**Hand-over: bench arm for hospital laboratories**

I visited the purchasing office that tenders for a group of public hospital laboratories. They are short of night staff and want a small six-axis robot arm to move racks, bottles and trays between instruments. The framework calls for 300 arms a year.

**Work**
- Payload 3 kg, its centre up to 80 mm in front of the tool flange and 50 mm off the flange's axis.
- Reach 532 mm to the wrist centre, standing upright on a bench. It serves instruments all round, so the base must swing at least 320°.
- At least 250°/s at the base and the three wrist axes, and 120°/s at shoulder and elbow.
- Repeatability ±0.05 mm.
- If power fails it must hold its load, and afterwards know its position without a homing run among the glassware.

**Place**
- The links must pass between instruments 220 mm apart.
- No more than 35 kg, so that two people can set it on the bench.
- 0 to 40 °C; wiped daily with alcohol and dilute peroxide. IP65, and IP67 at the wrist, which works over open vessels. Some arms stand in ISO class 5 cabinets, where suction is available.

**Connections**
- Bench: four M8 threads on a 160 mm square, round a 180 mm opening. Every cable and hose must leave through that opening; nothing may hang outside the arm.
- Tool flange to ISO 9409-1-31.5-4-M5.
- Four air lines of 5 mm and ten 24 V signal cores, brought out near the wrist for the gripper.
- A separate controller supplies 200 V and 500 W.

**Money**
The tender ceiling is €24,000 an arm without the controller, and price counts for 40% of the score. Hospital technicians will do the repairs, so motors must be replaceable on site.

## Design

## What each joint has to hold

The worst pose is the arm stretched level with the load 80 mm ahead of the flange. I estimate the links beyond the shoulder at 6.1, 3.7, 3.9 and 2.1 kg, with centres 0.13, 0.26, 0.41 and 0.56 m out.

- Shoulder: 3 × 9.81 × 0.70 = 21 N m for the load, plus 44 N m for the links: 65 N m.
- Elbow: 13 + 12 = 25 N m.
- Bend and roll: 29.4 N × 0.177 m = 5.2 N m, plus about 1 N m for the wrist.
- Tool: 29.4 N × 0.05 m = 1.5 N m.
- Swivel carries no weight, but must accelerate about 3.1 kg m².

| Axis | Motor and gearing | Needs, N m | Rated / peak, N m | Speed, °/s | Motor, rpm |
|---|---|---|---|---|---|
| Swivel | 250 W, belt 30:36, 80:1 | acceleration | 38 / 114 | 310 | 4,960 |
| Shoulder | 250 W, direct, 160:1 | 65 | 87 / 176 | 150 | 4,030 |
| Elbow | 100 W, belt 1:1, 160:1 | 25 | 38 / 92 | 190 | 5,100 |
| Roll | 50 W, belt 20:44, 50:1 | 6.2 | 11 / 33 | 300 | 5,500 |
| Bend | 50 W, belt 1:1, 100:1 | 6.2 | 7.8 / 28 | 300 | 5,050 |
| Tool | 50 W, belt 1:1, mitre gears, 50:1 | 1.5 | 3.5 / 8.3 | 420 | 3,570 |

The motors allow 6,000 rpm. A 100:1 shoulder would give 0.80 × 100 × 0.75 = 60 N m continuously, which is too little.

**Planetary or strain wave?** One arc minute of backlash at the shoulder moves the flange, 622 mm away, by 0.18 mm. That is over three times the repeatability allowed, so all six reducers are strain wave units, each with its own crossed roller bearing.

## Getting sixteen lines through a turning base

Nothing may hang outside. A harness looped round the swivel drive would have to pay out π × 55 = 173 mm for half a turn, rubbing as it went. I choose a hollow reducer with the harness on its axis.

Its shaft has a 29 mm bore, and a sleeve inside, held by the turret, leaves 26 mm. The lines' squared diameters add up to 238, against 26² = 676, so they fill 35%. They twist over about 210 mm. A tube 7 mm from the centre becomes only 1.2 mm longer in half a turn.

Axis 4 is done the same way, with ten lines in a 17 mm bore, 56% full. Belts put the motors of both axes beside the harness.

## A fork at the shoulder

A one-sided lower arm saves a cheek. But motor 2 drives its reducer directly and fills its centre, so the harness would have to cross outside, or the motor would have to move out onto a belt.

I use a fork. One cheek bolts to the reducer. The other turns on a 6816 bearing round a hollow journal of 73 mm bore, and the harness goes through that. The flat motor, 60 mm long, ends inside the turret's drum. The elbow repeats this with a 53 mm bore. Over its covers the lower arm is 2 × 99.5 = 199 mm wide.

## Housings the tender can pay for

| Way to make the housings | Why it wins or loses |
|---|---|
| Milled from block | The turret alone needs 192 × 192 × 229 mm, or 23 kg of aluminium, most of it turned to chips |
| Pressure die cast | The base is 170 mm wide inside a 156 mm opening; steel cores can't be drawn out |
| Sand cast in A356, then machined | Cores make the hollows, and patterns suit 300 a year |

Sand casting wins on price. It asks for draft, walls of about 5 mm in the housings and 3.3 mm in the covers, and machining on every seat.

| Pieces | Material | Process |
|---|---|---|
| Base, turret, lower arm, elbow housing, forearm, cast covers | Aluminium A356 | Sand cast, machined, painted |
| Wrist body | 6061-T6 | Milled, anodised |
| Wrist cartridge, roll sleeve | 7075-T6 | Turned, hard anodised |
| Nose, end ring, tool flange, roll ring | Stainless 316 | Turned, milled or drilled |
| Journals | Stainless 304 | Turned |
| Flat covers, connector and outlet plates | Stainless 304 | Laser cut |
| Ten pulleys | 6061-T6 | Turned, grooves milled |
| Bevel shaft | 42CrMo4 | Turned, keyseats milled |
| Motor plates, harness brackets | Steel S235 | Laser cut, zinc plated |
| Swivel sleeve; cable clamps and guide | Acetal | Turned; laser cut |
| Ten cover gaskets | Silicone sponge | Cut from sheet |
| Battery board | FR4 | Etched, assembled |

## Two kinds of seal

The covers close on 1.5 mm closed-cell sponge, squeezed to 1.0 mm against a stop at each screw. Sponge asks little force, so thin covers stay flat between few screws. Solid rubber would need more of both.

The wrist has no sponge. Its joints have O-rings and its turning shafts lip seals, to reach IP67. Its outer end is bare stainless, with no paint to chip into a vessel.

For clean cabinets, a 32 mm hose fitting under the base draws air from the casing through a porous PTFE disc.

## Bought parts

Motors, reducers, belts, bearings and connectors are bought. Axes 4, 5 and 6 use the same type of 50 W motor. Every motor has a 24 V brake and an absolute encoder. A lithium AA cell behind the base's rear cover keeps the encoders counting. It is changed with the controller on, which feeds the encoders meanwhile, so no position is lost. First the controller's lockable switch must be turned off and locked. I specify four poles: two in the 200 V feed to the amplifiers' power stages and two in the 24 V feed to the brakes. The encoders' supply branches off ahead of it. So the arm can't move, and once the amplifiers' charge lamps are out, no motor lead is live. The shoulder's brake holds 1.27 × 160 = 203 N m against the 65 N m needed.

## Two harnesses, not one

One harness from foot to forearm would have to be threaded through four joints, and drawn out again to free motor 2. I break it in the lower arm, under the right-hand cover, at nine coded plugs and four air unions. The plugs are slim enough for both sleeves. Rubber bushes and a clip grip the lines at the ends of each moving length.

## Order of assembly and repair

1. Press the swivel seal into the painted base. The other seals and bearings go in as each joint is built.
2. Screw reducer 1 into the turret, set this on the base, then add motor 1 and its belt.
3. Fit reducer 2, the lower arm, motor 2 and the journal.
4. Add the elbow and motor 3, then the forearm with its harness already in it, then motor 4.
5. Build the wrist from its fork outward, then fit the wrist motors.
6. Join the harnesses, grip them, close the covers, test for leaks and set the zeros.

Belt-driven motors sit on plates that slide to tension the belt, and come out once a cover is off. The plates of motors 1 and 4 also carry a harness bracket, which must be freed first. Each motor takes its joint's brake with it, so a service stand must carry the links before a motor is loosened, and the folded arm before it is unbolted. Its loads and price are to be worked out.

## Check against the brief

| Target | Verdict |
|---|---|
| 3 kg, offset as stated | Met for holding, on rated torque at every joint; closest is bend, 6.2 of 7.8 N m. The duty cycle is to be tested |
| Reach 532 mm | 260 + √(270² + 30²) = 532 with the lower arm level; that the shoulder's stop blocks allow this is to be checked |
| Swing 320° | 360° without stop blocks; that the swivel's stops take no more than 40° of it is to be checked |
| Speeds | Met by gearing: at least 300°/s at base and wrist, 150 and 190°/s at shoulder and elbow |
| ±0.05 mm | To be tested |
| Hold the load, keep position | Met by brakes and backed-up encoders: the elbow's brake has the lowest safety factor, 0.32 × 160 = 51 N m against 25, and the cell lasts about 2,400 mAh / 0.3 mA = 8,000 hours without power |
| 220 mm gap | Met: 199 mm |
| 35 kg | Met: specified at 30 kg, as my estimates add up to with about 14 kg for base and turret. The first arm must be weighed |
| IP65, IP67, ISO class 5, wiping agents, 0 to 40 °C | To be tested |
| Bench, tool flange, gripper lines | Met: bolt holes on a 160 mm square, every connector on a 180 mm plate over the opening; four M5 on a 31.5 mm circle; four 5 mm air lines and ten cores to the forearm |
| 500 W | To be tested on the duty cycle; the motors' ratings add up to 750 W, so the controller must limit what they draw together |
| Repair on site | Not met until the service stand is ready; then met, with the extra work below |
| €24,000 | Not costed; quotes for all parts and the assembly hours must be added up before the bid. Served by sand castings, laser-cut plates and one type of 50 W motor on three axes |

Trade-offs I accept:

- The harness runs through belts 1 and 4, so it must be unplugged before either is changed.
- Motor 1 comes out through the base's underside. The plate there is as wide as the bench's opening, so the arm must be unbolted first.
- Before motor 2 comes out, the arm must be propped, the lower harness unplugged and the shoulder's journal removed.
- The tool's belt passes axis 5, so the controller must turn motor 6 whenever the wrist bends.
- Travel is limited by the controller. At swivel and shoulder, threaded holes take stop blocks, but none are fitted. Both joints must get them, as a controller fault could drive the arm on until its harness tears; their size and places have to be worked out for a blow at full speed, without loss of the swing and reach needed. Roll twists the harness too, but has no place for a stop yet: the roll ring and the forearm's neck must get one before release.
- Stop blocks can't keep the arm off people, as it must swing nearly all round. Where it stands, a guard or scanner must trip the controller's two-channel stop before anyone comes within reach.
- The slim lip seals are moulded to order.
- The five large castings need several cores each.

The model that follows has no travel stops, no service stand and no guard or scanner yet. The stops for swivel, shoulder and roll hold up the arm's release; the guard or scanner must work before an arm first runs beside people, and the stand must be ready before the first motor is changed.

design.py (build123d, millimetres) builds the pieces and their assembly, and ends with product, the parts list, where each made piece names the folder of its shop programs. Its other words: bodies: what moves as one, the first standing still; joins: how the copies of a body hold; joints: a tree, each at 0 in the pose drawn; couples: gears, screws, belts and cables; cables: drawn only; order: each copy with the way it comes from, and how far; show: about six seconds of the product at work; stands: false if it is held, hung or bolted down; mounted: what a wall, door or bench holds; yearly: how many are made in a year; spec: the ratings, loads, sizes and flows of such a product; drives: what moves each axis; tools: tool points with their payload; tolerances: datums, sizes and fits that matter, by piece. Part 1 of 5:

FILE: design.py
"""Sealed six-axis laboratory arm: 3 kg payload, 532 mm reach.

Each link is drawn in the reference pose (lower arm upright, forearm level), with x forward and z up.
Base and turret have their origin on the mounting face, the lower arm on axis 2, the elbow housing on axis 3,
the forearm on axis 4 above axis 3, and the wrist where axes 4, 5 and 6 meet.
"""
import math
from functools import cache
from types import SimpleNamespace as Sizes

from build123d import *


# ---------------------------------------------------------------- axes
SHOULDER_HEIGHT, ARM_LENGTH, ELBOW_OFFSET, FOREARM_LENGTH, FLANGE_REACH = 350, 260, 30, 270, 90
POSE = {"swivel": -3.5, "shoulder": -35, "elbow": 4.5, "roll": -1, "bend": 77, "tool": -90}
AXIS_2, AXIS_3, AXIS_4, AXIS_5 = (0, SHOULDER_HEIGHT), (0, ARM_LENGTH), (0, ELBOW_OFFSET), (FOREARM_LENGTH, 0)  # each in the link that carries it
TRAVEL = {"swivel": (-180, 180), "shoulder": (-85, 90), "elbow": (-175, 55), "roll": (-170, 170), "bend": (-120, 120), "tool": (-360, 360)}

# ---------------------------------------------------------------- shop sizes
PITCH = {2.5: 0.45, 3: 0.5, 4: 0.7, 5: 0.8, 6: 1, 8: 1.25}
CLEARANCE = {2.5: 2.9, 3: 3.4, 4: 4.5, 5: 5.5, 8: 9}
LEAD_IN, DRAFT, SLIP, PRESS = 0.5, 1.5, 0.03, 0.02  # chamfer on seats; degrees; play of a pilot; grip of a pressed ring
SEAT_GRIP = 0.02  # of a support bearing in its casting; retaining compound holds the ring when the casting is hot
GROOVE_WIDTH, SQUEEZED = {1: 1.5, 1.8: 2.5}, 0.78  # for an O-ring's cord; the share of it that the groove's depth leaves
GASKET, GASKET_SHEET = 1, 1.5  # closed-cell silicone sponge: at its stops, and free
STOP, STOP_BORE = 6, 4.2  # round each cover screw, as high as the squeezed gasket: a collar on a cast cover, a ring under a plate
SEALING_WASHER = (4.1, 8, 1)  # bore, outside, thickness
SHEET, PLATE, THICK_PLATE = 1.9, 3.04, 4.76
KEY_DEPTHS = {3: (1.8, 1.4), 4: (2.5, 1.8), 5: (3, 2.3)}  # DIN 6885: by a square key's width, its depth in the shaft and the keyway's in the hub
TICK, TICK_LENGTH, TICK_DEPTH = 1.984, 5, 0.4  # a zero mark: its cutter, length, and depth in a machined face; in a casting it is half round


def ring(pcd, count, start=0, centre=(0, 0)):
    """Evenly spaced spots on a bolt circle."""
    return [polar(pcd / 2, start + 360 * k / count, centre) for k in range(count)]


def polar(radius, angle, centre=(0, 0)):
    return (centre[0] + radius * math.cos(math.radians(angle)), centre[1] + radius * math.sin(math.radians(angle)))


def grid(firsts, seconds):
    return [(u, v) for u in firsts for v in seconds]


def about(size, centre=0):
    return (centre - size / 2, centre + size / 2)


def shifted(spots, centre):
    return [(u + centre[0], v + centre[1]) for u, v in spots]


def side_by_side(widths):
    """Where the middle of each named width lies in a row that is centred on zero."""
    sizes = list(widths.values())
    return {name: sum(sizes[:k]) + (sizes[k] - sum(sizes)) / 2 for k, name in enumerate(widths)}


# ---------------------------------------------------------------- bought drives
def key_on(shaft, width, start, length):
    """A parallel key on the +x side of a shaft, from start along z. floor, top and way are counted from the axis."""
    floor = shaft / 2 - KEY_DEPTHS[width][0]
    return Sizes(shaft=shaft, width=width, length=length, middle=start + length / 2, floor=floor, top=floor + width, way=shaft / 2 + KEY_DEPTHS[width][1],
                 way_width=width + SLIP)


# Servo motors: the mounting face is z = 0, the shaft points to +z. grams: stator, rotor, brake, encoder.
# The 250 W motor is a flat, round one, which ends inside the turret's drum. lugs: two tapped holes in the back of its brake.
MOTOR_250 = Sizes(frame=78, flange=6, stator=28, brake=(54, 16), encoder=(36, 16), pilot=(50, 3), bolts=ring(70, 4, 45), shaft=(14, 25), key=key_on(14, 5, 6, 16), rotor=46,
                  lugs=grid((-20, 20), (-11.5,)), grams=(680, 280, 290, 50))
MOTOR_100 = Sizes(frame=40, flange=5, stator=46, brake=(38, 28), encoder=(36, 20), pilot=(30, 2.5), bolts=ring(46, 2, 45), shaft=(8, 25), key=key_on(8, 3, 6, 16), rotor=20, grams=(280, 80, 160, 40))
MOTOR_50 = Sizes(**{**vars(MOTOR_100), "stator": 34, "grams": (190, 60, 150, 40)})
SHAFT_THREAD, LUG_THREAD = (5, 11), (3, 5.5)  # in a 250 W motor's shaft and brake
GREASE_CAP, GREASE_CAPS = 12, [(0, 0), (0, -21)]  # holes in reducer 2: the inlet, which the shaft's screw is reached through, and the exhaust above it
# A motor's plugs: width, thickness and height. Neither kind goes into the other's socket.
POWER_PLUG, SIGNAL_PLUG = Sizes(body=(14, 10, 12), nose=(12, 8, 6)), Sizes(body=(15, 6, 9), nose=(13, 4, 5))


def reducer(recess=(0, 0), bearing=None, seal=None, ports=None, **sizes):
    return Sizes(recess=recess, bearing=bearing, seal=seal, ports=ports, **sizes)


# Strain wave units: the flexspline's flange is z = 0, the circular spline's face z = length.
# case and out: diameter, bolt circle, screw, count; shaft: diameter, bore, from, to; grams: flexspline, outer ring, inner ring, circular spline, wave generator.
# bearing: the two that carry a belt-driven input; seal: the lip seal wherever the input shaft leaves the grease; ports: diameter and places of grease inlet and exhaust.
# The hollow shafts are the catalogue's: 29 through size 25, 19 through size 17.
REDUCER_1 = reducer(case=(110, 100, 5, 8), case_length=25, out=(88, 77, 5, 8), tapped=11, length=43, pitch=63.5, shaft=(35, 29, 0.5, 70), key=key_on(35, 3, 54, 12), ratio=80,
                    bearing=(35, 44, 5), seal=(35, 42, 4), ports=(4.2, ring(57, 2, 90)), grams=(390, 540, 245, 410, 290))
REDUCER_2 = reducer(case=(110, 100, 5, 8), case_length=18, out=(88, 77, 5, 8), tapped=12, length=34, pitch=63.5, shaft=(24, 14, 0, 24), ratio=160,
                    seal=(24, 32, 4), grams=(310, 385, 180, 370, 185))
REDUCER_3 = reducer(case=(90, 83, 3, 12), case_length=8, out=(68, 46, 4, 8), tapped=9.5, length=30, pitch=50.8, shaft=(12, 0, -13, 24.5), key=key_on(12, 4, -12, 8), ratio=160,
                    bearing=(12, 21, 5), seal=(12, 19, 3), ports=(3, ring(43, 2)), grams=(165, 105, 55, 365, 125))
REDUCER_4 = reducer(case=(80, 73, 3, 8), case_length=22, out=(64, 54, 4, 8), tapped=9, length=36, pitch=43.2, shaft=(25, 19, 0.5, 60), key=key_on(25, 3, 46, 12), ratio=50,
                    bearing=(25, 32, 4), seal=(25, 32, 4), ports=(2, ring(39.4, 4, -90)[:2]), grams=(175, 255, 130, 185, 150))
REDUCER_5 = reducer(case=(70, 63, 3, 8), case_length=10, out=(50, 43, 3, 8), tapped=7, length=25, pitch=35.6, shaft=(8, 0, -11, 23.5), key=key_on(8, 3, -9.5, 6), ratio=100,
                    bearing=(8, 16, 5), seal=(8, 15, 3), ports=(3, ring(30.4, 2, 90)), grams=(95, 100, 45, 135, 60))
REDUCER_6 = reducer(case=(56, 50, 3, 6), case_length=10, out=(43, 12, 3, 4), tapped=5.5, length=23, pitch=27.9, shaft=(8, 0, -42, 14), key=key_on(8, 3, -38, 8), ratio=50,
                    recess=(24, 1.5), grams=(45, 60, 30, 105, 35))


def bolts(flange, centre=(0, 0)):
    """The bolt circle of a reducer's case or output, turned half a step off the axes."""
    return ring(flange[1], flange[3], 180 / flange[3], centre)


def belt_drive(form, teeth, length):
    """An endless belt on a motor's pulley and a driven one; its length sets their distance."""
    straights, step = length - sum(teeth) * form.pitch / 2, (teeth[1] - teeth[0]) * form.pitch / math.pi
    return Sizes(**vars(form), teeth=teeth, length=length, centres=(straights + math.sqrt(straights**2 - 2 * step**2)) / 4)


# Timing belts: pitch, width, groove diameter and depth, pitch line above the tips
FORM_5M, FORM_3M = Sizes(pitch=5, width=9, groove=3.175, deep=2.2, line=0.57), Sizes(pitch=3, width=6, groove=1.984, deep=1.2, line=0.38)
BELT_1, BELT_3 = belt_drive(FORM_5M, (30, 36), 275), belt_drive(FORM_3M, (36, 36), 417)
BELT_4, BELT_WRIST = belt_drive(FORM_3M, (20, 44), 201), belt_drive(FORM_3M, (24, 24), 279)
PULLEY_HUB, PULLEY_FLANGE, PULLEY_SPARE = 6, 1, 1.5  # lengths; the toothed face is the belt's width and the spare
CENTRES_1, CENTRES_3, CENTRES_4, CENTRES_WRIST = (b.centres for b in (BELT_1, BELT_3, BELT_4, BELT_WRIST))
SET_SCREW = (3, 4)  # bears on a hub's key and keeps the hub in its place; the key carries the torque
MITRE = Sizes(module=1.25, teeth=20, face=6, hub=20, mounting=24, bore=8, key=key_on(8, 3, 15, 8), backlash=0.12)
BEARING_6816, BEARING_6812, BEARING_6810, BEARING_698 = (80, 100, 10), (60, 78, 10), (50, 65, 7), (8, 19, 6)  # ISO 15: bore, outside, width
SHOULDER_698, COLLAR_698 = 16.5, 10.5  # one bears on the outer ring only, the other on the inner
# Slim lip seals, which a seal maker moulds to order; their garter springs aren't drawn
SEAL_1, SEAL_2, SEAL_3, SEAL_4, SEAL_5, SEAL_6 = (110, 122, 6), (88, 113, 6), (68, 77, 4), (80, 90, 6), (50, 57, 4), (40, 48, 4)  # shaft, outside, width
SEAL_SHOULDER, SEAL_ELBOW, SEAL_WRIST, SEAL_BEVEL = (84, 104, 4), (64, 82, 4), (50, 62, 5), (11, 17, 4)

# ---------------------------------------------------------------- base
FOOT, FOOT_HEIGHT, FOOT_CORNER, FOOT_EDGE = 192, 25, 11, 3.5
FOOT_BOLTS, FOOT_DOWEL = grid((-80, 80), (-80, 80)), (-60, -85)
PAD_REACH, PAD_WIDTH, PAD_HEIGHT = 99, 50, 13
BARREL = [(181, 20), (179, 50), (162, 175)]  # diameter, height
BARREL_TOP, COLLAR, COLLAR_TOP, BASE_WALL = 175, 130, 181, 5.5
BOX_BACK, BOX_FLANGE, BOX_WIDTH, BOX_WAIST, BOX_Z = -120, -103, 160, 120, (15, 150)
BOX_WINDOW, BOX_GASKET_LAND, BOX_SCREWS = (104, 106), 6, grid((-73, 73), (22, 62, 103, 143)) + grid((0,), (22, 143))
STOP_LUG, BASE_TICK = (-96, 36), (-95, 0)  # rear face and width of the lug under the turret's flange, and its zero mark
OBLONG, OBLONG_ANGLE, OBLONG_REACH, OBLONG_Z, OBLONG_SCREWS = (50, 26), 65, 87, 160, (-18, 18)
BOTTOM_RECESS, BOTTOM_PLATE, BOTTOM_SEAT, BOTTOM_OPENING, BOTTOM_LEDGE = 182, 180, 7, 156, 17
BOTTOM_SCREWS = ring(170, 8, 22.5)
DECK = (144, 154)  # underside and top of the wall that carries reducer 1
DECK_BORE, WELL, WELL_FLOOR = 62, 114, 166
DRAIN, DRAIN_THREAD, DRAIN_PLUG = (0, 167.5), (5, 9), OBLONG_REACH - 1  # of the seal's well, under the oblong plate; the face of its sunken plug
DECK_RELIEF = (100, 150, 160)  # cored out round the reducer's seat: inner and outer diameter, top
MOTOR_1_FACE, MOTOR_1_SCREWS, POST = 115, grid((-33, -53), (-45, 45)), (-26, -70, 38)  # posts: from x, to x, inner y
BOARD, BOARD_X, BOARD_Z, BOARD_SCREWS = (124, 40, 1.6), -101, 108, grid((-57.5, 57.5), (0,))  # behind the rear cover
BOARD_CORNER, BOARD_OUTPUT = 5, -38  # the socket's place along the lower edge
BOARD_BAY = (about(BOARD[0] + 2), about(BOARD[1] + 2, BOARD_Z), BOARD_CORNER)
BATTERY, BATTERY_AT, BATTERY_HOLDER = (14.5, 50.5), (-14, 9), (57, 17, 12)  # a cell of size AA (IEC ER14505)
FUSE, FUSE_AT = (6.1, 2.7, 2.7), (-35, -4)  # case 2410, beside the cell's plus
# On the connector plate: centre, then length and width of the cut-out
POWER_SOCKET, SIGNAL_SOCKET = ((0, -50), (76, 30)), ((0, 50), (54, 30))
SOCKET_CORNER, SOCKET_CORD, SOCKET_LAND = 4, 1, 1  # of a cut-out; the O-ring in each connector's flange, and the land inside its groove
EARTH_SPOT, VENT_DROP = (52, 0), 34  # under the deck; how far the vent reaches below the mounting face
BASE_AIR, BASE_USER, VENT, VENT_SCREWS = grid((-12, 12), (0, -15)), (0, 14), (-50, 0), 31

# ---------------------------------------------------------------- turret
RIM, RIM_Z, RIM_HOLES = 192, (182, 197), [polar(88, a) for a in (0, 40, -40, 70, -70, 100, -100, 135, -135)]
NECK, NECK_FOOT, NECK_Z = 119, 153, 240
DRUM, DRUM_Y = 122, (-63, 50)
NECK_NOTCH = (264, 273)  # heights of the slope under the lower arm's stop sector
TURRET_BOX, TURRET_BOX_Y, TURRET_BOX_Z = -70, (-53, 49), (238, 312)
TURRET_WINDOW, TURRET_SCREWS = ((-39, 35), (251, 299)), grid((-46, -2, 42), (245, 305))
FOOT_PAD, FOOT_PAD_REACH, FOOT_PAD_TOP = 27, 80, 208
PLUG_BOSS, PLUG_BOSS_Y, PLUG_BOSS_Z = 18, 70, 224  # grease inlet and exhaust of reducer 1
GREASE_RIB = (12, 22, 231)  # carries the drillings from each plug to the reducer: width, inner end and top
GREASE_SHAFT = 6  # the upright drilling, wide enough for a deburring tool to reach the crossing
TURRET_TICK, ZERO_PIN = (-RIM / 2, 0), (0, -68)  # zero of axis 1; a 5 mm pin through the lower arm's lug into the turret sets that of axis 2
TURRET_WALL, TURRET_FLOOR, TURRET_BORE = 5, 207, 34
DRUM_WALL_Y, MOTOR_2_FACE, MOTOR_2_SEAT, DRUM_SHOULDER = (8.5, 20.5), 12.5, 88, (94, -47, -41)
SLEEVE_1, SLEEVE_4 = (28, 26, 48, 76, 0.1, 0), (18.4, 17, 34, 63, SLIP, 0.2)  # outside, bore, flange, length, the flange's play and its gap to the reducer
SLEEVE_FLANGE = 3  # depth of a flange's recess
# The harness is gripped at each end of every length that twists or bends. A bracket is a slit ring on two posts, with a split bush in it.
BUSH_LENGTH, BUSH_COLLAR, SLIT = 5, (6, 2), 6  # the collar's overhang and thickness; the lines go in sideways through the slit
LONG_POST, POST_35, GUIDE_POST = (4, 7, 55, 6), (4, 7, 35, 6), (3, 5.5, 20, 5)  # hexagon spacers: thread, across flats, length, stud
GRIP_1 = Sizes(at=(0, 0), bore=18.5, hole=28, posts=grid((-10,), (-25, 25)), spacer=LONG_POST)  # the posts' places are counted from the grip's
NECK_PAD, NECK_PAD_X, NECK_POST, NECK_EARTH = (-25, 3), 42, (-5, 274), (-17, 274)  # inside the neck, opposite its cover
NECK_CLIP = Sizes(bore=19, band=1.8, width=12, reach=19, tab=1.6)  # DIN 3016
# In the shoulder and down the lower arm the lines lie in two rows. A flat bush's window is 1.2 lower than they nest, and 0.5 or more narrower.
FLAT_BUSH = Sizes(outside=(31, 11.5), corner=4.5, height=6.5, ear=3)
WIDE_WINDOW, NARROW_WINDOW = 26, 22  # for all 14 lines, and for the 12 that go on past motor 3
GUIDE = Sizes(d=69, width=52, top=17, thickness=6, bush_z=-22.75)  # on the back of motor 2, inside the shoulder's journal

# ---------------------------------------------------------------- lower arm and its covers
ARM_DEPTH, ARM_FOOT_R, ARM_HEAD_R, ARM_SIDE = 84, 63, 56, 79
ARM_FLARE, ARM_EASE = (28, 19), 30  # degrees at which the flanks leave foot and head; radius into the waist
ZERO_MARK = (about(22), (40, 66))  # a block on the cheek and one on the elbow housing, in line at zero
CHEEK_RIGHT, CHEEK_FOOT, CHEEK_HEAD = -68, 52, 64  # y of the inner faces
WEB_Z, WEB_FOOT_R, WEB_HEAD_R, ARM_WALL, ARM_EDGE = (74, 166), 65, 102, 5, 2
SCOOP_R, SCOOP_TIP, SCOOP_LEAN = 85, 92, 22
SECTOR_R, SECTOR_Y, SECTOR_FRONT, SECTOR_REAR, SECTOR_ROOT = 76, 64, (-48, 20), (208, 165), 8  # its outer face is drafted from this y; the blend at each end
SECTOR_HOLES = [polar(68, a) for a in (15, -14, -43, 170, 200)]
CHEEK_PAD, CHEEK_PAD_HOLES, CHEEK_FOOT_HOLES = (12, 1), grid((-20, 20), (194,)), grid((-18, 18), (60,))  # inside the left cheek: width and height of a pad, and holes
ARM_LUGS, LUG, LUG_FLARE = [(28, 317), (49, 224)], 16, 18  # eyes for shipping brackets, their width and the lean of their flanks
LUG_ROOTS = [(64, 13.5, 12), (-19, 4.5, 8)]  # where each points, how far behind its hole it is rooted, and its blend
ARM_BOSSES, ARM_BOSS = [(-56, 85), (-67, 163)], (14, 8)  # on the back
ARM_HEAD_SCREWS = [(0, 310)] + grid((-37, 37), (210,)) + grid((-50, 50), (260,))  # their holes come out in the fork
ARM_FOOT_SCREWS = [(0, -57)] + grid((-57, 57), (0,)) + grid((-37, 37), (55,))
ARM_SCREWS = ARM_FOOT_SCREWS[:1] + ARM_HEAD_SCREWS + ARM_FOOT_SCREWS[1:]
ARM_COVER = Sizes(top=99.5, flat=32, slope=27, floor=84.5, wall=3.3)
SCREW_RECESS, RECESS_LENGTH = 12.7, 16  # milled with straight walls
ARM_POCKET, ARM_POCKET_Y, ARM_PASSAGE = 92, 64, 60  # for the screws into reducer 2
# A journal's land carries the seal, and its end stands a float before the bearing, which it keeps in its seat.
JOURNAL_2 = Sizes(d=80, land=84, bore=73, flange=102, end=-47, screws=ring(93, 4, 45))
JOURNAL_3 = Sizes(d=60, land=64, bore=53, flange=86, end=-48, screws=ring(74, 4, 45))
JOURNAL_SEAT, JOURNAL_FLOAT, JOURNAL_MOUTH = BEARING_6816[2], 0.5, 3  # the chamfer at its mouth spares the harness
JOURNAL_FLANGE, JOURNAL_PLAY = 4, 0.2  # with this play in the cheek a journal centres on its bearing before it is screwed tight
AIR, USER, LEAD, HEAVY_LEAD, SIGNAL_LEAD, EARTH_LEAD = 5, 3.5, 3.5, 5, 3, 2.5  # diameters of the harness's lines
CLAMPS_Z, CLAMP_SCREWS = (80, 186), (-23, 23)  # one ends the shoulder's bending span, the other the elbow's
CLAMP = Sizes(length=56, width=10, ears=7, saddle=(38, 15.5))
# Between the clamps the harness is broken: a row of plugs that are slim enough for both sleeves, with four air unions over them.
# The sockets are pegged into a bay in the bridge that closes the web's right side. No kind of plug goes into another's socket.
ROW_PLUGS = {"P": Sizes(body=(8, 10, 10), nose=(6, 7, 6)), "E": Sizes(body=(6, 10, 10), nose=(4, 8, 6)), "U": Sizes(body=(7, 10, 10), nose=(5, 7.5, 6))}
ROW_X = side_by_side({name: ROW_PLUGS[name[0]].body[0] + 0.5 for name in "E3 P3 P4 E4 P5 U E6 P6 E5".split()})
ROW_Z, ROW_SOCKET, ROW_PEG = 123, 14, Sizes(d=3.2, grip=0.1, length=4, split=1.2, z=130)  # where plug and socket meet; a socket's length
ROW_BAY, ROW_FLOOR, BRIDGE_TOP = (about(71), (89, 144), 5), -74, 136
UNION, UNION_Y = Sizes(d=9, length=26, depth=11), -88.5
UNION_PAD = (40, 20, 5)  # stuck into the cover, it keeps the unions down on the plugs
UNION_X = side_by_side({f"A{k}": UNION.d + 0.5 for k in (4, 3, 2, 1)})
ARM_EARTH = (-30, 166)
MOTOR_3_FACE, MOTOR_3_Z, MOTOR_3_PLATE = 69, ARM_LENGTH - CENTRES_3, (69, 56)
MOTOR_3_BAY, MOTOR_3_WINDOW = (about(70), about(62, MOTOR_3_Z), 6), (about(44), about(50, MOTOR_3_Z), 3)  # x, z and corner
MOTOR_3_SCREWS, MOTOR_3_NOTCH = grid((-28, 28), (-18, 18)), ((-33, 0), about(20, MOTOR_3_Z), 3)  # the notch lets the motor in with its plugs on

# ---------------------------------------------------------------- elbow housing, its cover and the roll ring
ELBOW_DRUM, ELBOW_Y, ELBOW_BARREL, ELBOW_FRONT, ELBOW_BACK = 112, (-64, 62), 108, 55, -52
ELBOW_SECTION, ELBOW_MID = (104, 134, 34), 10  # width, height and corner of the rear face; height of its middle
ELBOW_ROWS = [(-52, 104, -57, 77, 34), (-36, 107, -55, 85, 35), (-5, 108, -46, 86, 37), (28, 108, -29, 86, 41), (46, 108.4, -24.6, 85, 49), (56, 108.4, -24.2, 84.2, 54)]  # x, width, bottom, top, corner
ELBOW_BOSSES, ELBOW_BOSS, ELBOW_BOSS_TOP = [(37, 40), (37, -40), (-18, -40)], 17, 92
ELBOW_SCREWS, ELBOW_COVER_FLOOR = grid((-40, 40), (-42, 60)), -56.5
ELBOW_COVER = [(ELBOW_BACK - GASKET, 104, -57, 77, 34), (-62, 101, -55, 71, 33), (-72, 97, -52, 61, 31), (-80, 87, -44, 47, 28), (-85, 70, -31, 31, 24)]  # likewise
ELBOW_ROOM, ELBOW_WALL, ELBOW_WINDOW_Z, ELBOW_DECK = 42, 5, (-47, 71), (36, 44)  # half width inside; the wall that carries reducer 4
MOTOR_4_POST, MOTOR_4_BOSS = ((20, 45), (-55, -26)), (12, 3)  # y and z; diameter and height of the seat on it
MOTOR_4_FACE, MOTOR_4_Z, MOTOR_4_SCREWS = 8, ELBOW_OFFSET - CENTRES_4, grid((-27, 27), (-33,))
ELBOW_EARTH, EARTH_RIB, EARTH_RIB_X = (-29, 57), 12, (-44, -29)  # on a rib in a corner of the rear window
ROLL_RING, ROLL_RING_X, ROLL_PILOT, ROLL_BORE, ROLL_SCREWS = 108, (55, 65), (90, 49), 82, ring(99, 4, 45)
ROLL_ZERO = -145  # degrees round axis 4 to the line on the ring, and to its mate on the forearm's neck

# ---------------------------------------------------------------- forearm and its covers
FOREARM_NECK = [(106, 66), (106, 82), (95, 103)]  # diameter, x
FOREARM_HEIGHT, FOREARM_SIDE, FOREARM_BACK, FOREARM_TAPER, FOREARM_END = 95, 52, 101, 205, (275, 41)  # the end's centre and radius
FORK_GAP, FORK_ROOT_GAP, FORK_STEP, FORK_ROOT = 70, 80, (226, 232), [(202, 48), (216, 20), (216, -20), (202, -48)]
HOOD_X, HOOD_TOP, HOOD_SIDE, HOOD_SLOPE = (108, 176), 79, 54, 138
HOOD_AIR, HOOD_USER, HOOD_SCREWS = [(-34, 57.5), (-18.5, 63), (-3, 57.5), (34, 57.5)], (16, 61), [(-46.5, 55.5), (0, 73.5), (46.5, 55.5)]
HOOD_WINDOW, HOOD_BOSS = (6, 52.5), 13  # its inset and lower edge; the rib over it that takes the top screw
MARK_BLOCK, MARK_SCREWS = (108, 122, 26, 64), grid((114,), (-7.5, 7.5))  # from x, to x, width, top
FOREARM_BACK_SCREWS, FORK_SCREWS = grid((106,), (-42, 42)), grid((207,), (-42, 42)) + [(310, 0)]  # the latter's holes come out in the fork
FOREARM_SCREWS = FOREARM_BACK_SCREWS + FORK_SCREWS
FOREARM_COVER = Sizes(top=68, skirt=55, floor=56.5, back=116, flat=35, end=24, wall=3.2)
FOREARM_WALL, FOREARM_FLOOR, FOREARM_BORE = 4.5, 88, 24
GRIP_4 = Sizes(at=(-22, 18), bore=17, hole=26, posts=[(-5, -20), (16, -12)], spacer=POST_35)  # on the far leg of the loop under the elbow cover
FOREARM_GRIP, FOREARM_EARTH = Sizes(bore=15, hole=FOREARM_BORE), (208, 20)
NECK_PORT_X, NECK_PORT_R = 84, 51.5  # grease inlet and exhaust of reducer 4, on top and on the left, and the face of their sunken plugs
FORK_TICK = (33, 42, 40.6)  # zero of axis 5, on top of the left cheek: from y, to y, floor
WRIST_MOTOR_Y, WRIST_MOTOR_Z, BAY_X, BAY_HEIGHT, BAY_LEDGE = 38, 21, (112, 200), 84, 6
WRIST_BAY = (BAY_X, about(BAY_HEIGHT), 3.5)
WRIST_MOTOR_X = FOREARM_LENGTH - math.sqrt(CENTRES_WRIST**2 - WRIST_MOTOR_Z**2)
WRIST_MOTOR_SCREWS, BAY_WINDOWS = grid((-27, 27), (-12, 12)), [(114, 137), (146, 191.5)]

# ---------------------------------------------------------------- wrist
WRIST_WIDTH, WRIST_R, WRIST_HEIGHT, WRIST_FRONT = 65, 36, 66, 41
WRIST_BORE, WRIST_WALL_Y, NOSE_PILOT = 50, (20, 27), 36
WRIST_PLUGS = {"+Z": (35, -14), "-Z": (35, 14)}
CARTRIDGE = Sizes(flange=60, pilot_y=-22, recess=(42, -25), seal_y=-42, flange_y=-27.5, end=-53, screws=ring(55, 4, 45))
BEND_BEARING_Y, SNAP_RING, SNAP_GROOVE = -41.5, (48.5, 53, 1.5), (0.3, 1.6)  # the bearing's inner face; bore, outside and width; float and width
NOSE, NOSE_NECK, NOSE_X, NOSE_SCREWS = 67, 57, (47, 52, 79), grid((-27, 27), (-27, 27))
NOSE_SCREW_X, NOSE_RECESS = 44, 7.938  # floor of the steps in the foot's corners, and the cutter that leaves them
NOSE_SPIGOT, NOSE_SEAT, NOSE_THREAD = (24, 25), 53, (62, 1, 72)  # diameter and end; floor for reducer 6; thread, pitch, start
END_RING_X, END_RING_NECK, END_RING_BORE, NOTCH, NOTCH_ANGLE = (80, 85), 63.6, 44.5, 7.938, 32
# Tool flange to ISO 9409-1-31.5-4-M5.
FLANGE_PILOT, FLANGE_BORE, FLANGE_HOLES, FLANGE_DOWEL = 40, (20, 5), ring(31.5, 4, 45), (0, -15.75)
FLANGE_WELL, FLANGE_SPIGOT, FLANGE_CAP = (18, 79.5), REDUCER_6.recess, (82.7, 84.2)
FLANGE_PIN, FLANGE_PIN_AT = Sizes(shank=3, head=4, length=4), (0, -7.3)  # pressed into the flange's back up to its head, which clocks the flange on its reducer


# ---------------------------------------------------------------- features
def on(way, level, spots=((0, 0),)):
    """Places on the face at level that looks along way ("+Y"); a spot is the other two coordinates, in the order x, y, z."""
    k = "XYZ".index(way[1])
    out = [int(way[0] + "1") * (i == k) for i in range(3)]
    return [Location(Plane((*s[:k], level, *s[k:]), x_dir=(0, 1, 0) if k == 0 else (1, 0, 0), z_dir=out)) for s in spots]


def across(axis, level=0):
    """The plane square to an axis, whose sketch coordinates are the other two in the order x, y, z."""
    return {"X": Plane.YZ.offset(level), "Y": Plane.XZ.offset(-level), "Z": Plane.XY.offset(level)}[axis]


def prism(sketch, axis, start, end, taper=0, mode=Mode.ADD):
    """Extrudes a sketch along an axis from one coordinate to another."""
    plane = across(axis, start)
    return extrude(plane * sketch, abs(end - start), dir=[math.copysign(a == axis, end - start) for a in "XYZ"], taper=taper, mode=mode)


def turned(outline, axis="Z", centre=(0, 0), mode=Mode.ADD):
    """Revolves an outline of (diameter, coordinate along the axis[, corner radius]) about that axis."""
    plane = Plane(on("+" + axis, 0, [centre])[0])
    section = polygon([(p[0] / 2, *p[1:]) for p in outline])
    return revolve(Plane(plane.origin, plane.x_dir, -plane.y_dir) * section, Axis(plane.origin, plane.z_dir), mode=mode)


def rod(d, axis, start, end, centre=(0, 0), mode=Mode.ADD):
    return turned([(0, start), (d, start), (d, end), (0, end)], axis, centre, mode)


def lead_in(steps, k):
    """The chamfer of a bore's step; a narrow shoulder is left whole."""
    return LEAD_IN * (k == 0 or steps[k - 1][0] - steps[k][0] > 2)


def bore(axis, mouth, steps, centre=(0, 0)):
    """A stepped bore from its mouth: steps are (diameter, floor), each with a lead-in."""
    outline, top = [(0, mouth)], mouth
    for k, (d, floor) in enumerate(steps):
        c = lead_in(steps, k)
        outline += [(d + 2 * c, top)] * bool(c) + [(d, top + math.copysign(c, floor - top)), (d, floor)]
        top = floor
    turned(outline + [(0, top)], axis, centre, Mode.SUBTRACT)


def gland(pilot, cord, shoulder, way):
    """An O-ring's groove in a pilot; it starts at a shoulder and runs this way (1 or -1) along the axis."""
    return Sizes(pilot=pilot, cord=cord, root=round(pilot - 2 * SQUEEZED * cord, 1), ends=sorted((shoulder, shoulder + way * GROOVE_WIDTH[cord])))


def groove(g, axis="Z"):
    turned([(g.root, g.ends[0]), (g.pilot + 1, g.ends[0]), (g.pilot + 1, g.ends[1]), (g.root, g.ends[1])], axis, mode=Mode.SUBTRACT)


def face_groove(g):
    middle = g.root + g.cord
    tube(middle - GROOVE_WIDTH[g.cord], middle + GROOVE_WIDTH[g.cord], *g.ends, Mode.SUBTRACT)


def holes(places, d, depth):
    with Locations(*places):
        Cylinder(d / 2, depth, align=(Align.CENTER, Align.CENTER, Align.MAX), mode=Mode.SUBTRACT)


def tapped(places, d, depth):
    """Blind threads, with the tap drill four pitches deeper."""
    holes(places, d, depth)
    holes(places, round(d - PITCH[d], 1), depth + 4 * PITCH[d])


def on_rim(d, angle):
    """Where the cutter stands for a zero mark in a machined rim."""
    return polar((d + TICK) / 2 - TICK_DEPTH, angle)


def parallel_key(k):
    """DIN 6885 A; it lies on z = 0, along y."""
    with BuildPart() as key:
        prism(slot(*grid((0,), about(k.length - k.width)), k.width), "Z", 0, k.width)
    return key.part


def key_place(k):
    return on("+X", k.floor, [(0, k.middle)])[0]


def keyseat(k, shaft=Location()):
    add(shaft * key_place(k) * parallel_key(k), mode=Mode.SUBTRACT)


def keyway(k, start, end):
    prism(rectangle((0, k.way), about(k.way_width)), "Z", start, end, mode=Mode.SUBTRACT)


def polygon(corners):
    """A sketch through corners (u, v[, radius])."""
    if sum(a[0] * b[1] - b[0] * a[1] for a, b in zip(corners, corners[1:] + corners[:1])) < 0:
        corners = corners[::-1]
    with BuildSketch() as sketch:
        Polygon(*[c[:2] for c in corners], align=None)
        for corner in corners:
            if len(corner) > 2:
                fillet(sketch.vertices().sort_by_distance((*corner[:2], 0))[0], corner[2])
    return sketch.sketch


def rectangle(us, vs, radius=0):
    return polygon([(u, v, radius)[: 3 if radius else 2] for u, v in ((us[0], vs[0]), (us[1], vs[0]), (us[1], vs[1]), (us[0], vs[1]))])


def disc(d):
    with BuildSketch() as shape:
        Circle(d / 2)
    return shape.sketch


def slot(start, end, width):
    with BuildSketch() as sketch:
        with Locations((Vector(start) + Vector(end)) / 2):
            SlotCenterToCenter(math.dist(start, end), width, rotation=math.degrees(math.atan2(end[1] - start[1], end[0] - start[0])))
    return sketch.sketch


def mirrored(half):
    """An outline's corners and their mirror image in the first coordinate."""
    return half + [(-c[0], *c[1:]) for c in half[::-1]]


def rooted(bosses, body, radius):
    """Sketches that stand out from a body's outline, with that body and the fillets between them."""
    with BuildSketch() as both:
        add([body, *bosses])
        fillet([v for v in both.vertices() if body.wire().distance_to(v) < 1e-3 and any(boss.wire().distance_to(v) < 1e-3 for boss in bosses)], radius)
    return both.sketch


def level(part, axis, at):
    """The edges that lie in a plane square to an axis."""
    k = "XYZ".index(axis)
    return ShapeList(e for e in part.edges() if all(abs(tuple(e @ t)[k] - at) < 1e-3 for t in (0, 0.3, 0.6, 1)))


def blend(builder, solid, radius, where=lambda middle: True, mode=Mode.ADD):
    """Joins a solid on, or takes it away, with a cast fillet along the seam."""
    before = builder.part
    add(solid, mode=mode)
    fillet([e for e in new_edges(before, solid, combined=builder.part) if where(e @ 0.5)], radius)


# ---------------------------------------------------------------- base
def base_box_plan():
    side, waist = BOX_WIDTH / 2, BOX_WAIST / 2
    return polygon([(x, y, *r) for y, x, *r in mirrored([(side, BOX_BACK), (side, BOX_FLANGE, 4), (waist + 2, BOX_FLANGE + 6, 12), (waist, -50)])])


@cache
def base_skin():
    with BuildPart() as box:
        prism(base_box_plan(), "Z", *BOX_Z)
        fillet([e for e in level(box, "Z", BOX_Z[1]) if BOX_BACK + 0.1 < e.center().X < -51], 3)
    with BuildPart() as pad:
        prism(oblong(7), "X", OBLONG_REACH - 16, OBLONG_REACH, taper=12)
    with BuildPart() as lug:
        prism(rectangle((STOP_LUG[0], -68), about(STOP_LUG[1]), 4), "Z", BOX_Z[1] - 2, COLLAR_TOP - 1, taper=DRAFT)
    with BuildPart() as foot:
        prism(rectangle(about(FOOT), about(FOOT), FOOT_CORNER), "Z", 0, FOOT_HEIGHT, taper=1)
        fillet(level(foot, "Z", FOOT_HEIGHT), FOOT_EDGE)
        for turn in (0, 90):
            add(Rot(0, 0, turn) * locating_pad())
    with BuildPart() as flare:
        turned([(0, 20), (BARREL[0][0] + 16, 20), (BARREL[0][0] + 16, FOOT_HEIGHT - 0.4), (BARREL[0][0] - 0.6, FOOT_HEIGHT + 0.4, 7), (BARREL[1][0] - 1, 42), (0, 42)])
        prism(rectangle(about(FOOT - 1.2), about(FOOT - 1.2)), "Z", 21, 43, taper=17, mode=Mode.INTERSECT)
    with BuildPart() as skin:
        turned([(0, BARREL[0][1]), BARREL[0], (*BARREL[1], 150), (BARREL[2][0] - 2, BARREL_TOP + 15), (0, BARREL_TOP + 15)])
        for side in (-1, 1):
            blend(skin, Rot(0, 0, side * OBLONG_ANGLE) * pad.part, 2.5)
        turned([(COLLAR, BARREL_TOP + 20), (COLLAR, BARREL_TOP, 1.5), (200, BARREL_TOP), (200, BARREL_TOP + 20)], mode=Mode.SUBTRACT)
        rod(200, "Z", COLLAR_TOP, COLLAR_TOP + 20, mode=Mode.SUBTRACT)
        blend(skin, box.part, 10, lambda p: p.Z > BARREL[0][1] + 1)
        add([foot.part, flare.part, lug.part])
    return skin.part


def locating_pad():
    with BuildPart() as pad:
        prism(polygon([(90, -PAD_WIDTH / 2 - 9), (PAD_REACH, -PAD_WIDTH / 2), (PAD_REACH, PAD_WIDTH / 2), (90, PAD_WIDTH / 2 + 9)]), "Z", 0, PAD_HEIGHT + 9)
        prism(polygon([(89, PAD_HEIGHT + 10), (PAD_REACH + 1, PAD_HEIGHT - 1), (PAD_REACH + 1, PAD_HEIGHT + 10)]), "Y", -50, 50, mode=Mode.SUBTRACT)
    return pad.part


def oblong(grow=0):
    return slot(*grid(about(OBLONG[0] - OBLONG[1]), (OBLONG_Z,)), OBLONG[1] + grow)


def box_window():
    return rectangle(about(BOX_WINDOW[0]), about(BOX_WINDOW[1], sum(BOX_Z) / 2), 8)


@cache
def base_room():
    # What the core leaves free
    with BuildPart() as room:
        turned([(0, -1), (BOTTOM_OPENING, -1), (BOTTOM_OPENING, BOTTOM_LEDGE), (BARREL[0][0] - 2 * BASE_WALL, BOTTOM_LEDGE + 6), (BARREL[1][0] - 2 * BASE_WALL, BARREL[1][1]),
                (166 - 2 * BASE_WALL, DECK[0], 6), (0, DECK[0])])
        with BuildPart() as box:
            prism(rectangle((BOX_BACK + 15, -40), about(BOX_WAIST - 2 * BASE_WALL)), "Z", BOX_Z[0] + BASE_WALL + 2, DECK[0])
            fillet(box.edges(), 5)
        prism(box_window(), "X", BOX_BACK - 1, BOX_BACK + 22)
        inner, outer, top = DECK_RELIEF
        turned([(inner, DECK[0] - 8), (inner, top, 4), (outer, top, 4), (outer + 5, DECK[0] - 8)])
        rod(18, "Z", DECK[0], top + 1, EARTH_SPOT, Mode.SUBTRACT)
        for side in (-1, 1):
            prism(rectangle(POST[1::-1], sorted((side * POST[2], side * 75)), 4), "Z", MOTOR_1_FACE + THICK_PLATE, top + 1, mode=Mode.SUBTRACT)
    return room.part


BASE_WELL = [(SEAL_1[1], COLLAR_TOP - SEAL_1[2]), (WELL, WELL_FLOOR), (REDUCER_1.out[0], DECK[1]), (DECK_BORE, DECK[0])]
OBLONG_PLACE = Rot(0, 0, -OBLONG_ANGLE)


def make_base():
    with BuildPart() as base:
        add(base_skin())
        add(base_room(), mode=Mode.SUBTRACT)
        bore("Z", COLLAR_TOP, BASE_WELL)
        bore("Z", 0, [(BOTTOM_RECESS, BOTTOM_SEAT)])
        holes(on("+Z", DECK[1], bolts(REDUCER_1.out)), CLEARANCE[5], DECK[1] - DECK[0])
        holes(on("-Z", 0, FOOT_BOLTS), CLEARANCE[8], FOOT_HEIGHT)
        holes(on("-Z", 0, [FOOT_DOWEL]), 6, FOOT_HEIGHT + 1)
        tapped(on("-Z", BOTTOM_SEAT, BOTTOM_SCREWS), 4, 7.5)
        tapped(on("-Z", MOTOR_1_FACE + THICK_PLATE, MOTOR_1_SCREWS), 4, 8.5)
        tapped(on("-X", BOX_BACK, BOX_SCREWS), 4, 10)
        tapped(on("-Z", DECK[0], [EARTH_SPOT]), 4, 8.5)
        prism(rectangle(*BOARD_BAY), "X", BOX_BACK, BOARD_X, mode=Mode.SUBTRACT)
        tapped(on("-X", BOARD_X, shifted(BOARD_SCREWS, (0, BOARD_Z))), 3, 7.5)
        tapped([OBLONG_PLACE * p for p in on("+X", OBLONG_REACH, grid(OBLONG_SCREWS, (OBLONG_Z,)))], 4, 8.5)
        drain = [OBLONG_PLACE * p for p in on("+X", OBLONG_REACH, [DRAIN])]
        holes(drain, *DRAIN_THREAD)
        holes(drain, DRAIN_THREAD[0] - PITCH[DRAIN_THREAD[0]], OBLONG_REACH - WELL / 2 + 4)
        holes(on("+Z", COLLAR_TOP, [BASE_TICK]), TICK, TICK_LENGTH)
    return base.part

# ---------------------------------------------------------------- turret
@cache
def turret_skin():
    with BuildPart() as box:
        prism(rectangle(TURRET_BOX_Y, TURRET_BOX_Z, 7), "X", TURRET_BOX, -5)
    with BuildPart() as pad:
        prism(rectangle((50, FOOT_PAD_REACH), about(FOOT_PAD + 2), 7), "Z", RIM_Z[1] - 1, FOOT_PAD_TOP, taper=12)
        fillet(level(pad, "Z", FOOT_PAD_TOP), 3)
    with BuildPart() as boss:
        half = PLUG_BOSS / 2 + 2
        prism(polygon(mirrored([(half, PLUG_BOSS_Z - 11, 3), (half, PLUG_BOSS_Z + 12, half - 1)])), "Y", PLUG_BOSS_Y - 14, PLUG_BOSS_Y, taper=8)
    with BuildPart() as drum:
        rod(DRUM, "Y", -80, 80, AXIS_2)
    with BuildPart() as skin:
        turned([(0, RIM_Z[0]), (RIM, RIM_Z[0], 1.5), (RIM, RIM_Z[1], 2.5), (NECK_FOOT, RIM_Z[1], 7), (NECK, NECK_Z, 25), (NECK, SHOULDER_HEIGHT), (0, SHOULDER_HEIGHT)])
        blend(skin, drum.part, 10)
        for angle in range(45, 360, 90):
            blend(skin, Rot(0, 0, angle) * pad.part, 3)
        for angle in (0, 180):
            blend(skin, Rot(0, 0, angle) * boss.part, 4)
        blend(skin, box.part, 8)
        prism(rectangle((-90, DRUM_Y[0]), (NECK_Z + 20, 420)), "X", -80, 80, mode=Mode.SUBTRACT)
        prism(polygon([(DRUM_Y[1], 420), (DRUM_Y[1], NECK_NOTCH[1], 8), (64, NECK_NOTCH[0]), (90, NECK_NOTCH[0]), (90, 420)]), "X", -80, 80, mode=Mode.SUBTRACT)
    return skin.part


[TURRET_PIN] = shifted([ZERO_PIN], AXIS_2)


@cache
def turret_room():
    # What the core leaves free
    inner = NECK - 2 * TURRET_WALL
    with BuildPart() as room:
        with BuildPart():
            turned([(0, TURRET_FLOOR), (NECK_FOOT - 21, TURRET_FLOOR, 4), (inner, NECK_Z - 2, 20), (inner, SHOULDER_HEIGHT - 20), (0, SHOULDER_HEIGHT - 20)])
            prism(polygon([(44.5, 350), (44.5, NECK_NOTCH[1] - 3, 8), (64, NECK_NOTCH[0] - 6), (64, 350)]), "X", -70, 70, mode=Mode.SUBTRACT)
            prism(rectangle((DRUM_WALL_Y[0], 62), (SHOULDER_HEIGHT - DRUM / 2 - 1, SHOULDER_HEIGHT)), "X", -70, 70, mode=Mode.SUBTRACT)
            prism(rectangle((-62, DRUM_SHOULDER[2]), (SHOULDER_HEIGHT - DRUM / 2 + 3, SHOULDER_HEIGHT)), "X", -70, 70, mode=Mode.SUBTRACT)
        turned([(0, DRUM_Y[0] - 1), (DRUM_SHOULDER[0], DRUM_Y[0] - 1), (DRUM_SHOULDER[0], DRUM_SHOULDER[2]), (DRUM - 2 * TURRET_WALL, DRUM_SHOULDER[2], 3), (DRUM - 2 * TURRET_WALL, DRUM_WALL_Y[0], 3),
                (0, DRUM_WALL_Y[0])], "Y", AXIS_2)
        with BuildPart():
            prism(rectangle(*TURRET_WINDOW, 8), "X", TURRET_BOX - 1, -30)
            rod(DRUM, "Y", DRUM_WALL_Y[0], DRUM_Y[1], AXIS_2, Mode.SUBTRACT)
        width, end, top = GREASE_RIB
        for side in (-1, 1):
            prism(rectangle(about(width), (side * end, side * PLUG_BOSS_Y), 4), "Z", TURRET_FLOOR - 1, top, mode=Mode.SUBTRACT)
        prism(rectangle(NECK_PAD, about(16, NECK_POST[1]), 5), "X", NECK_PAD_X, NECK / 2, mode=Mode.SUBTRACT)
        rod(12, "Y", DRUM_Y[1] - 13, DRUM_Y[1], TURRET_PIN, Mode.SUBTRACT)
    return room.part


TURRET_SEAT = [(REDUCER_1.case[0], RIM_Z[1]), (SLEEVE_1[2], RIM_Z[1] + SLEEVE_FLANGE), (TURRET_BORE, TURRET_FLOOR)]
DRUM_GEAR_SEAT = [(SEAL_2[1], DRUM_Y[1] - SEAL_2[2]), (REDUCER_2.case[0], DRUM_WALL_Y[1]), (MOTOR_250.pilot[0], MOTOR_2_FACE)]
DRUM_BEARING_SEAT = [(SEAL_SHOULDER[1], DRUM_Y[0] + SEAL_SHOULDER[2]), (BEARING_6816[1] - SEAT_GRIP, DRUM_SHOULDER[1])]
NECK_PLUGS = on("-Y", -PLUG_BOSS_Y, [(0, PLUG_BOSS_Z)]) + on("+Y", PLUG_BOSS_Y, [(0, PLUG_BOSS_Z)])


def make_turret():
    with BuildPart() as turret:
        add(turret_skin())
        add(turret_room(), mode=Mode.SUBTRACT)
        bore("Z", RIM_Z[0], TURRET_SEAT)
        bore("Y", DRUM_Y[1], DRUM_GEAR_SEAT, AXIS_2)
        bore("Y", DRUM_Y[0], DRUM_BEARING_SEAT, AXIS_2)
        rod(MOTOR_2_SEAT, "Y", DRUM_WALL_Y[0], MOTOR_2_FACE, AXIS_2, Mode.SUBTRACT)
        holes(on("-Z", RIM_Z[1], bolts(REDUCER_1.case)), 5, TURRET_FLOOR - RIM_Z[1])
        holes(on("-Z", RIM_Z[0], RIM_HOLES), 5, RIM_Z[1] - RIM_Z[0])
        holes(on("+Y", DRUM_WALL_Y[1], bolts(REDUCER_2.case, AXIS_2)), 5, DRUM_WALL_Y[1] - DRUM_WALL_Y[0])
        holes(on("+Y", DRUM_WALL_Y[1], shifted(MOTOR_250.bolts, AXIS_2)), 4, DRUM_WALL_Y[1] - MOTOR_2_FACE)
        tapped(on("-X", TURRET_BOX, TURRET_SCREWS), 4, 10)
        tapped(on("-X", NECK_PAD_X, [NECK_POST, NECK_EARTH]), 4, 8)
        way, ports = REDUCER_1.ports
        holes(NECK_PLUGS, 5, 10)
        holes(NECK_PLUGS, way, PLUG_BOSS_Y - math.hypot(*ports[0]))
        holes(on("-Z", RIM_Z[1], ports), GREASE_SHAFT, PLUG_BOSS_Z + GREASE_SHAFT / 2 - RIM_Z[1])
        holes(on("-Z", RIM_Z[0], [TURRET_TICK]), TICK, TICK_LENGTH)
        holes(on("+Y", DRUM_Y[1], [TURRET_PIN]), 5, 7)
        holes(on("+Y", DRUM_Y[1], [TURRET_PIN]), 4.8, 8)
    return turret.part


# ---------------------------------------------------------------- lower arm
def arm_outline(inset=0):
    """Two round ends, joined by straight flanks that ease out of them."""
    half, foot, head = ARM_DEPTH / 2 - inset, ARM_FOOT_R - inset, ARM_HEAD_R - inset
    low, high, ease = polar(foot, ARM_FLARE[0]), polar(head, -ARM_FLARE[1], AXIS_3), ARM_EASE + inset
    knee_low = (half, low[1] + (low[0] - half) / math.tan(math.radians(ARM_FLARE[0])))
    knee_high = (half, high[1] - (high[0] - half) / math.tan(math.radians(ARM_FLARE[1])))
    with BuildSketch() as outline:
        with BuildLine():
            for side in (-1, 1):
                FilletPolyline(*[(side * u, v) for u, v in (low, knee_low, knee_high, high)], radius=ease)
            ThreePointArc(low, (0, -foot), (-low[0], low[1]))
            ThreePointArc(high, (0, ARM_LENGTH + head), (-high[0], high[1]))
        make_face()
    return outline.sketch


def scoop(grow=0):
    """The hollow in the web's front that the forearm folds into."""
    lean = math.radians(SCOOP_LEAN)
    centre = Vector(ARM_DEPTH / 2 + SCOOP_R * math.cos(lean), (CHEEK_RIGHT + CHEEK_HEAD) / 2, SCOOP_TIP + SCOOP_R * math.sin(lean))
    with BuildPart() as hollow:
        with Locations(Plane(centre, x_dir=(math.cos(lean), 0, math.sin(lean)), z_dir=(-math.sin(lean), 0, math.cos(lean)))):
            Cylinder(SCOOP_R + grow, 260)
    return hollow.part


def sector(angles):
    """Its ends run along the mould's pull, with draft."""
    (x, low), (_, high) = (polar(SECTOR_R, angle) for angle in angles)
    reach, lean = math.copysign(SECTOR_R, x), SECTOR_R * math.tan(math.radians(2 * DRAFT)) / 2
    with BuildSketch() as shape:
        Circle(SECTOR_R)
        add(polygon([(0, low - 2 * lean), (reach, low), (reach, high), (0, high + 2 * lean)]), mode=Mode.INTERSECT)
        fillet(shape.vertices().sort_by_distance((0, 0, 0))[2:], 4)
    return shape.sketch


def stop_plate():
    """The two sectors for stop dogs and the lug for the zero pin."""
    lug, lean = slot(ZERO_PIN, (0, -40), LUG), 1.2 * SECTOR_R * math.tan(math.radians(DRAFT))
    with BuildPart() as stops:
        prism(rooted([sector(SECTOR_FRONT), sector(SECTOR_REAR), lug], disc(2 * (ARM_FOOT_R - ARM_EDGE - 0.5)), SECTOR_ROOT), "Y", CHEEK_FOOT, SECTOR_Y)
        fillet(level(stops, "Y", CHEEK_FOOT), ARM_EDGE)
        prism(polygon([(-1.2 * SECTOR_R, SECTOR_Y - lean), (0, SECTOR_Y), (1.2 * SECTOR_R, SECTOR_Y - lean), (0, ARM_SIDE)]), "Z", *about(3 * SECTOR_R), mode=Mode.SUBTRACT)
    return stops.part


def shipping_lug(spot, angle, root, radius):
    tip = LUG / 2 / math.sin(math.radians(LUG_FLARE))
    half = (tip + root) * math.tan(math.radians(LUG_FLARE))
    flank = [(half + radius, -root - 5), (half + radius, -root), (half, -root, radius)]
    outline = polygon(flank + [(0, tip, LUG / 2)] + [(-u, *rest) for u, *rest in flank[::-1]])
    with BuildPart() as lug:
        prism(Pos(*spot) * Rot(0, 0, angle - 90) * outline, "Y", -ARM_SIDE + 3, CHEEK_RIGHT)
        fillet(level(lug, "Y", -ARM_SIDE + 3), 1.5)
    return lug.part


@cache
def arm_skin():
    with BuildPart() as head_gap:
        turned([(0, CHEEK_RIGHT), (2 * WEB_HEAD_R, CHEEK_RIGHT, 12), (2 * WEB_HEAD_R, CHEEK_HEAD, 12), (0, CHEEK_HEAD)], "Y", AXIS_3)
    with BuildPart() as hollow:
        add(scoop())
        prism(rectangle((-70, 70), (60, 335)), "Y", CHEEK_RIGHT, CHEEK_HEAD, mode=Mode.INTERSECT)
    with BuildPart() as foot_gap:
        prism(polygon(mirrored([(85, -85), (85, WEB_Z[0] + 21), (24, WEB_FOOT_R, 30)])), "Y", CHEEK_RIGHT, CHEEK_FOOT)
        fillet([e for e in foot_gap.edges() if abs((e % 0.5).Y) < 0.01 and e.center().Z > 60], 4)
    with BuildPart() as skin:
        prism(arm_outline(), "Y", -ARM_SIDE, ARM_SIDE)
        for gap in (head_gap, hollow, foot_gap):
            blend(skin, gap.part, ARM_EDGE, mode=Mode.SUBTRACT)
        add([stop_plate(), *(shipping_lug(spot, *root) for spot, root in zip(ARM_LUGS, LUG_ROOTS))])
        prism(Pos(*AXIS_3) * rectangle(*ZERO_MARK, 2), "Y", CHEEK_HEAD, CHEEK_HEAD + 8)
        prism(slot(*CHEEK_PAD_HOLES, CHEEK_PAD[0]), "Y", CHEEK_HEAD - CHEEK_PAD[1], CHEEK_HEAD)
        for spot in ARM_BOSSES:
            turned([(0, -40), (ARM_BOSS[0] + 6, -40), (ARM_BOSS[0], -ARM_DEPTH / 2 - ARM_BOSS[1], 1.5), (0, -ARM_DEPTH / 2 - ARM_BOSS[1])], "X", spot)
    return skin.part


def motor_3_window():
    return rectangle(*MOTOR_3_WINDOW) + rectangle(*MOTOR_3_NOTCH)


@cache
def arm_room():
    # What the core leaves free
    inner = ARM_DEPTH / 2 - ARM_WALL
    with BuildPart() as room:
        prism(polygon(mirrored([(26, WEB_FOOT_R + 6, 5), (inner, WEB_Z[0] + 4, 5), (inner, ARM_LENGTH - WEB_HEAD_R - ARM_WALL, 5)])), "Y", -ARM_SIDE - 1, MOTOR_3_FACE - 9)
        add(scoop(ARM_WALL), mode=Mode.SUBTRACT)
        rod(ARM_BOSS[0], "X", -40, -34, ARM_BOSSES[0], Mode.SUBTRACT)
        prism(rectangle(about(ARM_DEPTH), (WEB_FOOT_R, BRIDGE_TOP)), "Y", -ARM_SIDE - 1, CHEEK_RIGHT, mode=Mode.SUBTRACT)
        prism(motor_3_window(), "Y", MOTOR_3_FACE - 12, ARM_SIDE + 1)
    return room.part


ARM_GEAR_SEAT = [(REDUCER_3.case[0], ARM_SIDE - REDUCER_3.case_length), (SEAL_3[1], CHEEK_HEAD + 1.5), (SEAL_3[0] + 4, CHEEK_HEAD)]
ARM_PILOT_Y, ROW_PEGS = DRUM_WALL_Y[1] + REDUCER_2.length, grid(ROW_X.values(), (ROW_PEG.z,))


def journal_seat(journal):
    return [(journal.flange + 1, JOURNAL_FLANGE - ARM_SIDE), (journal.land + JOURNAL_PLAY, CHEEK_RIGHT)]
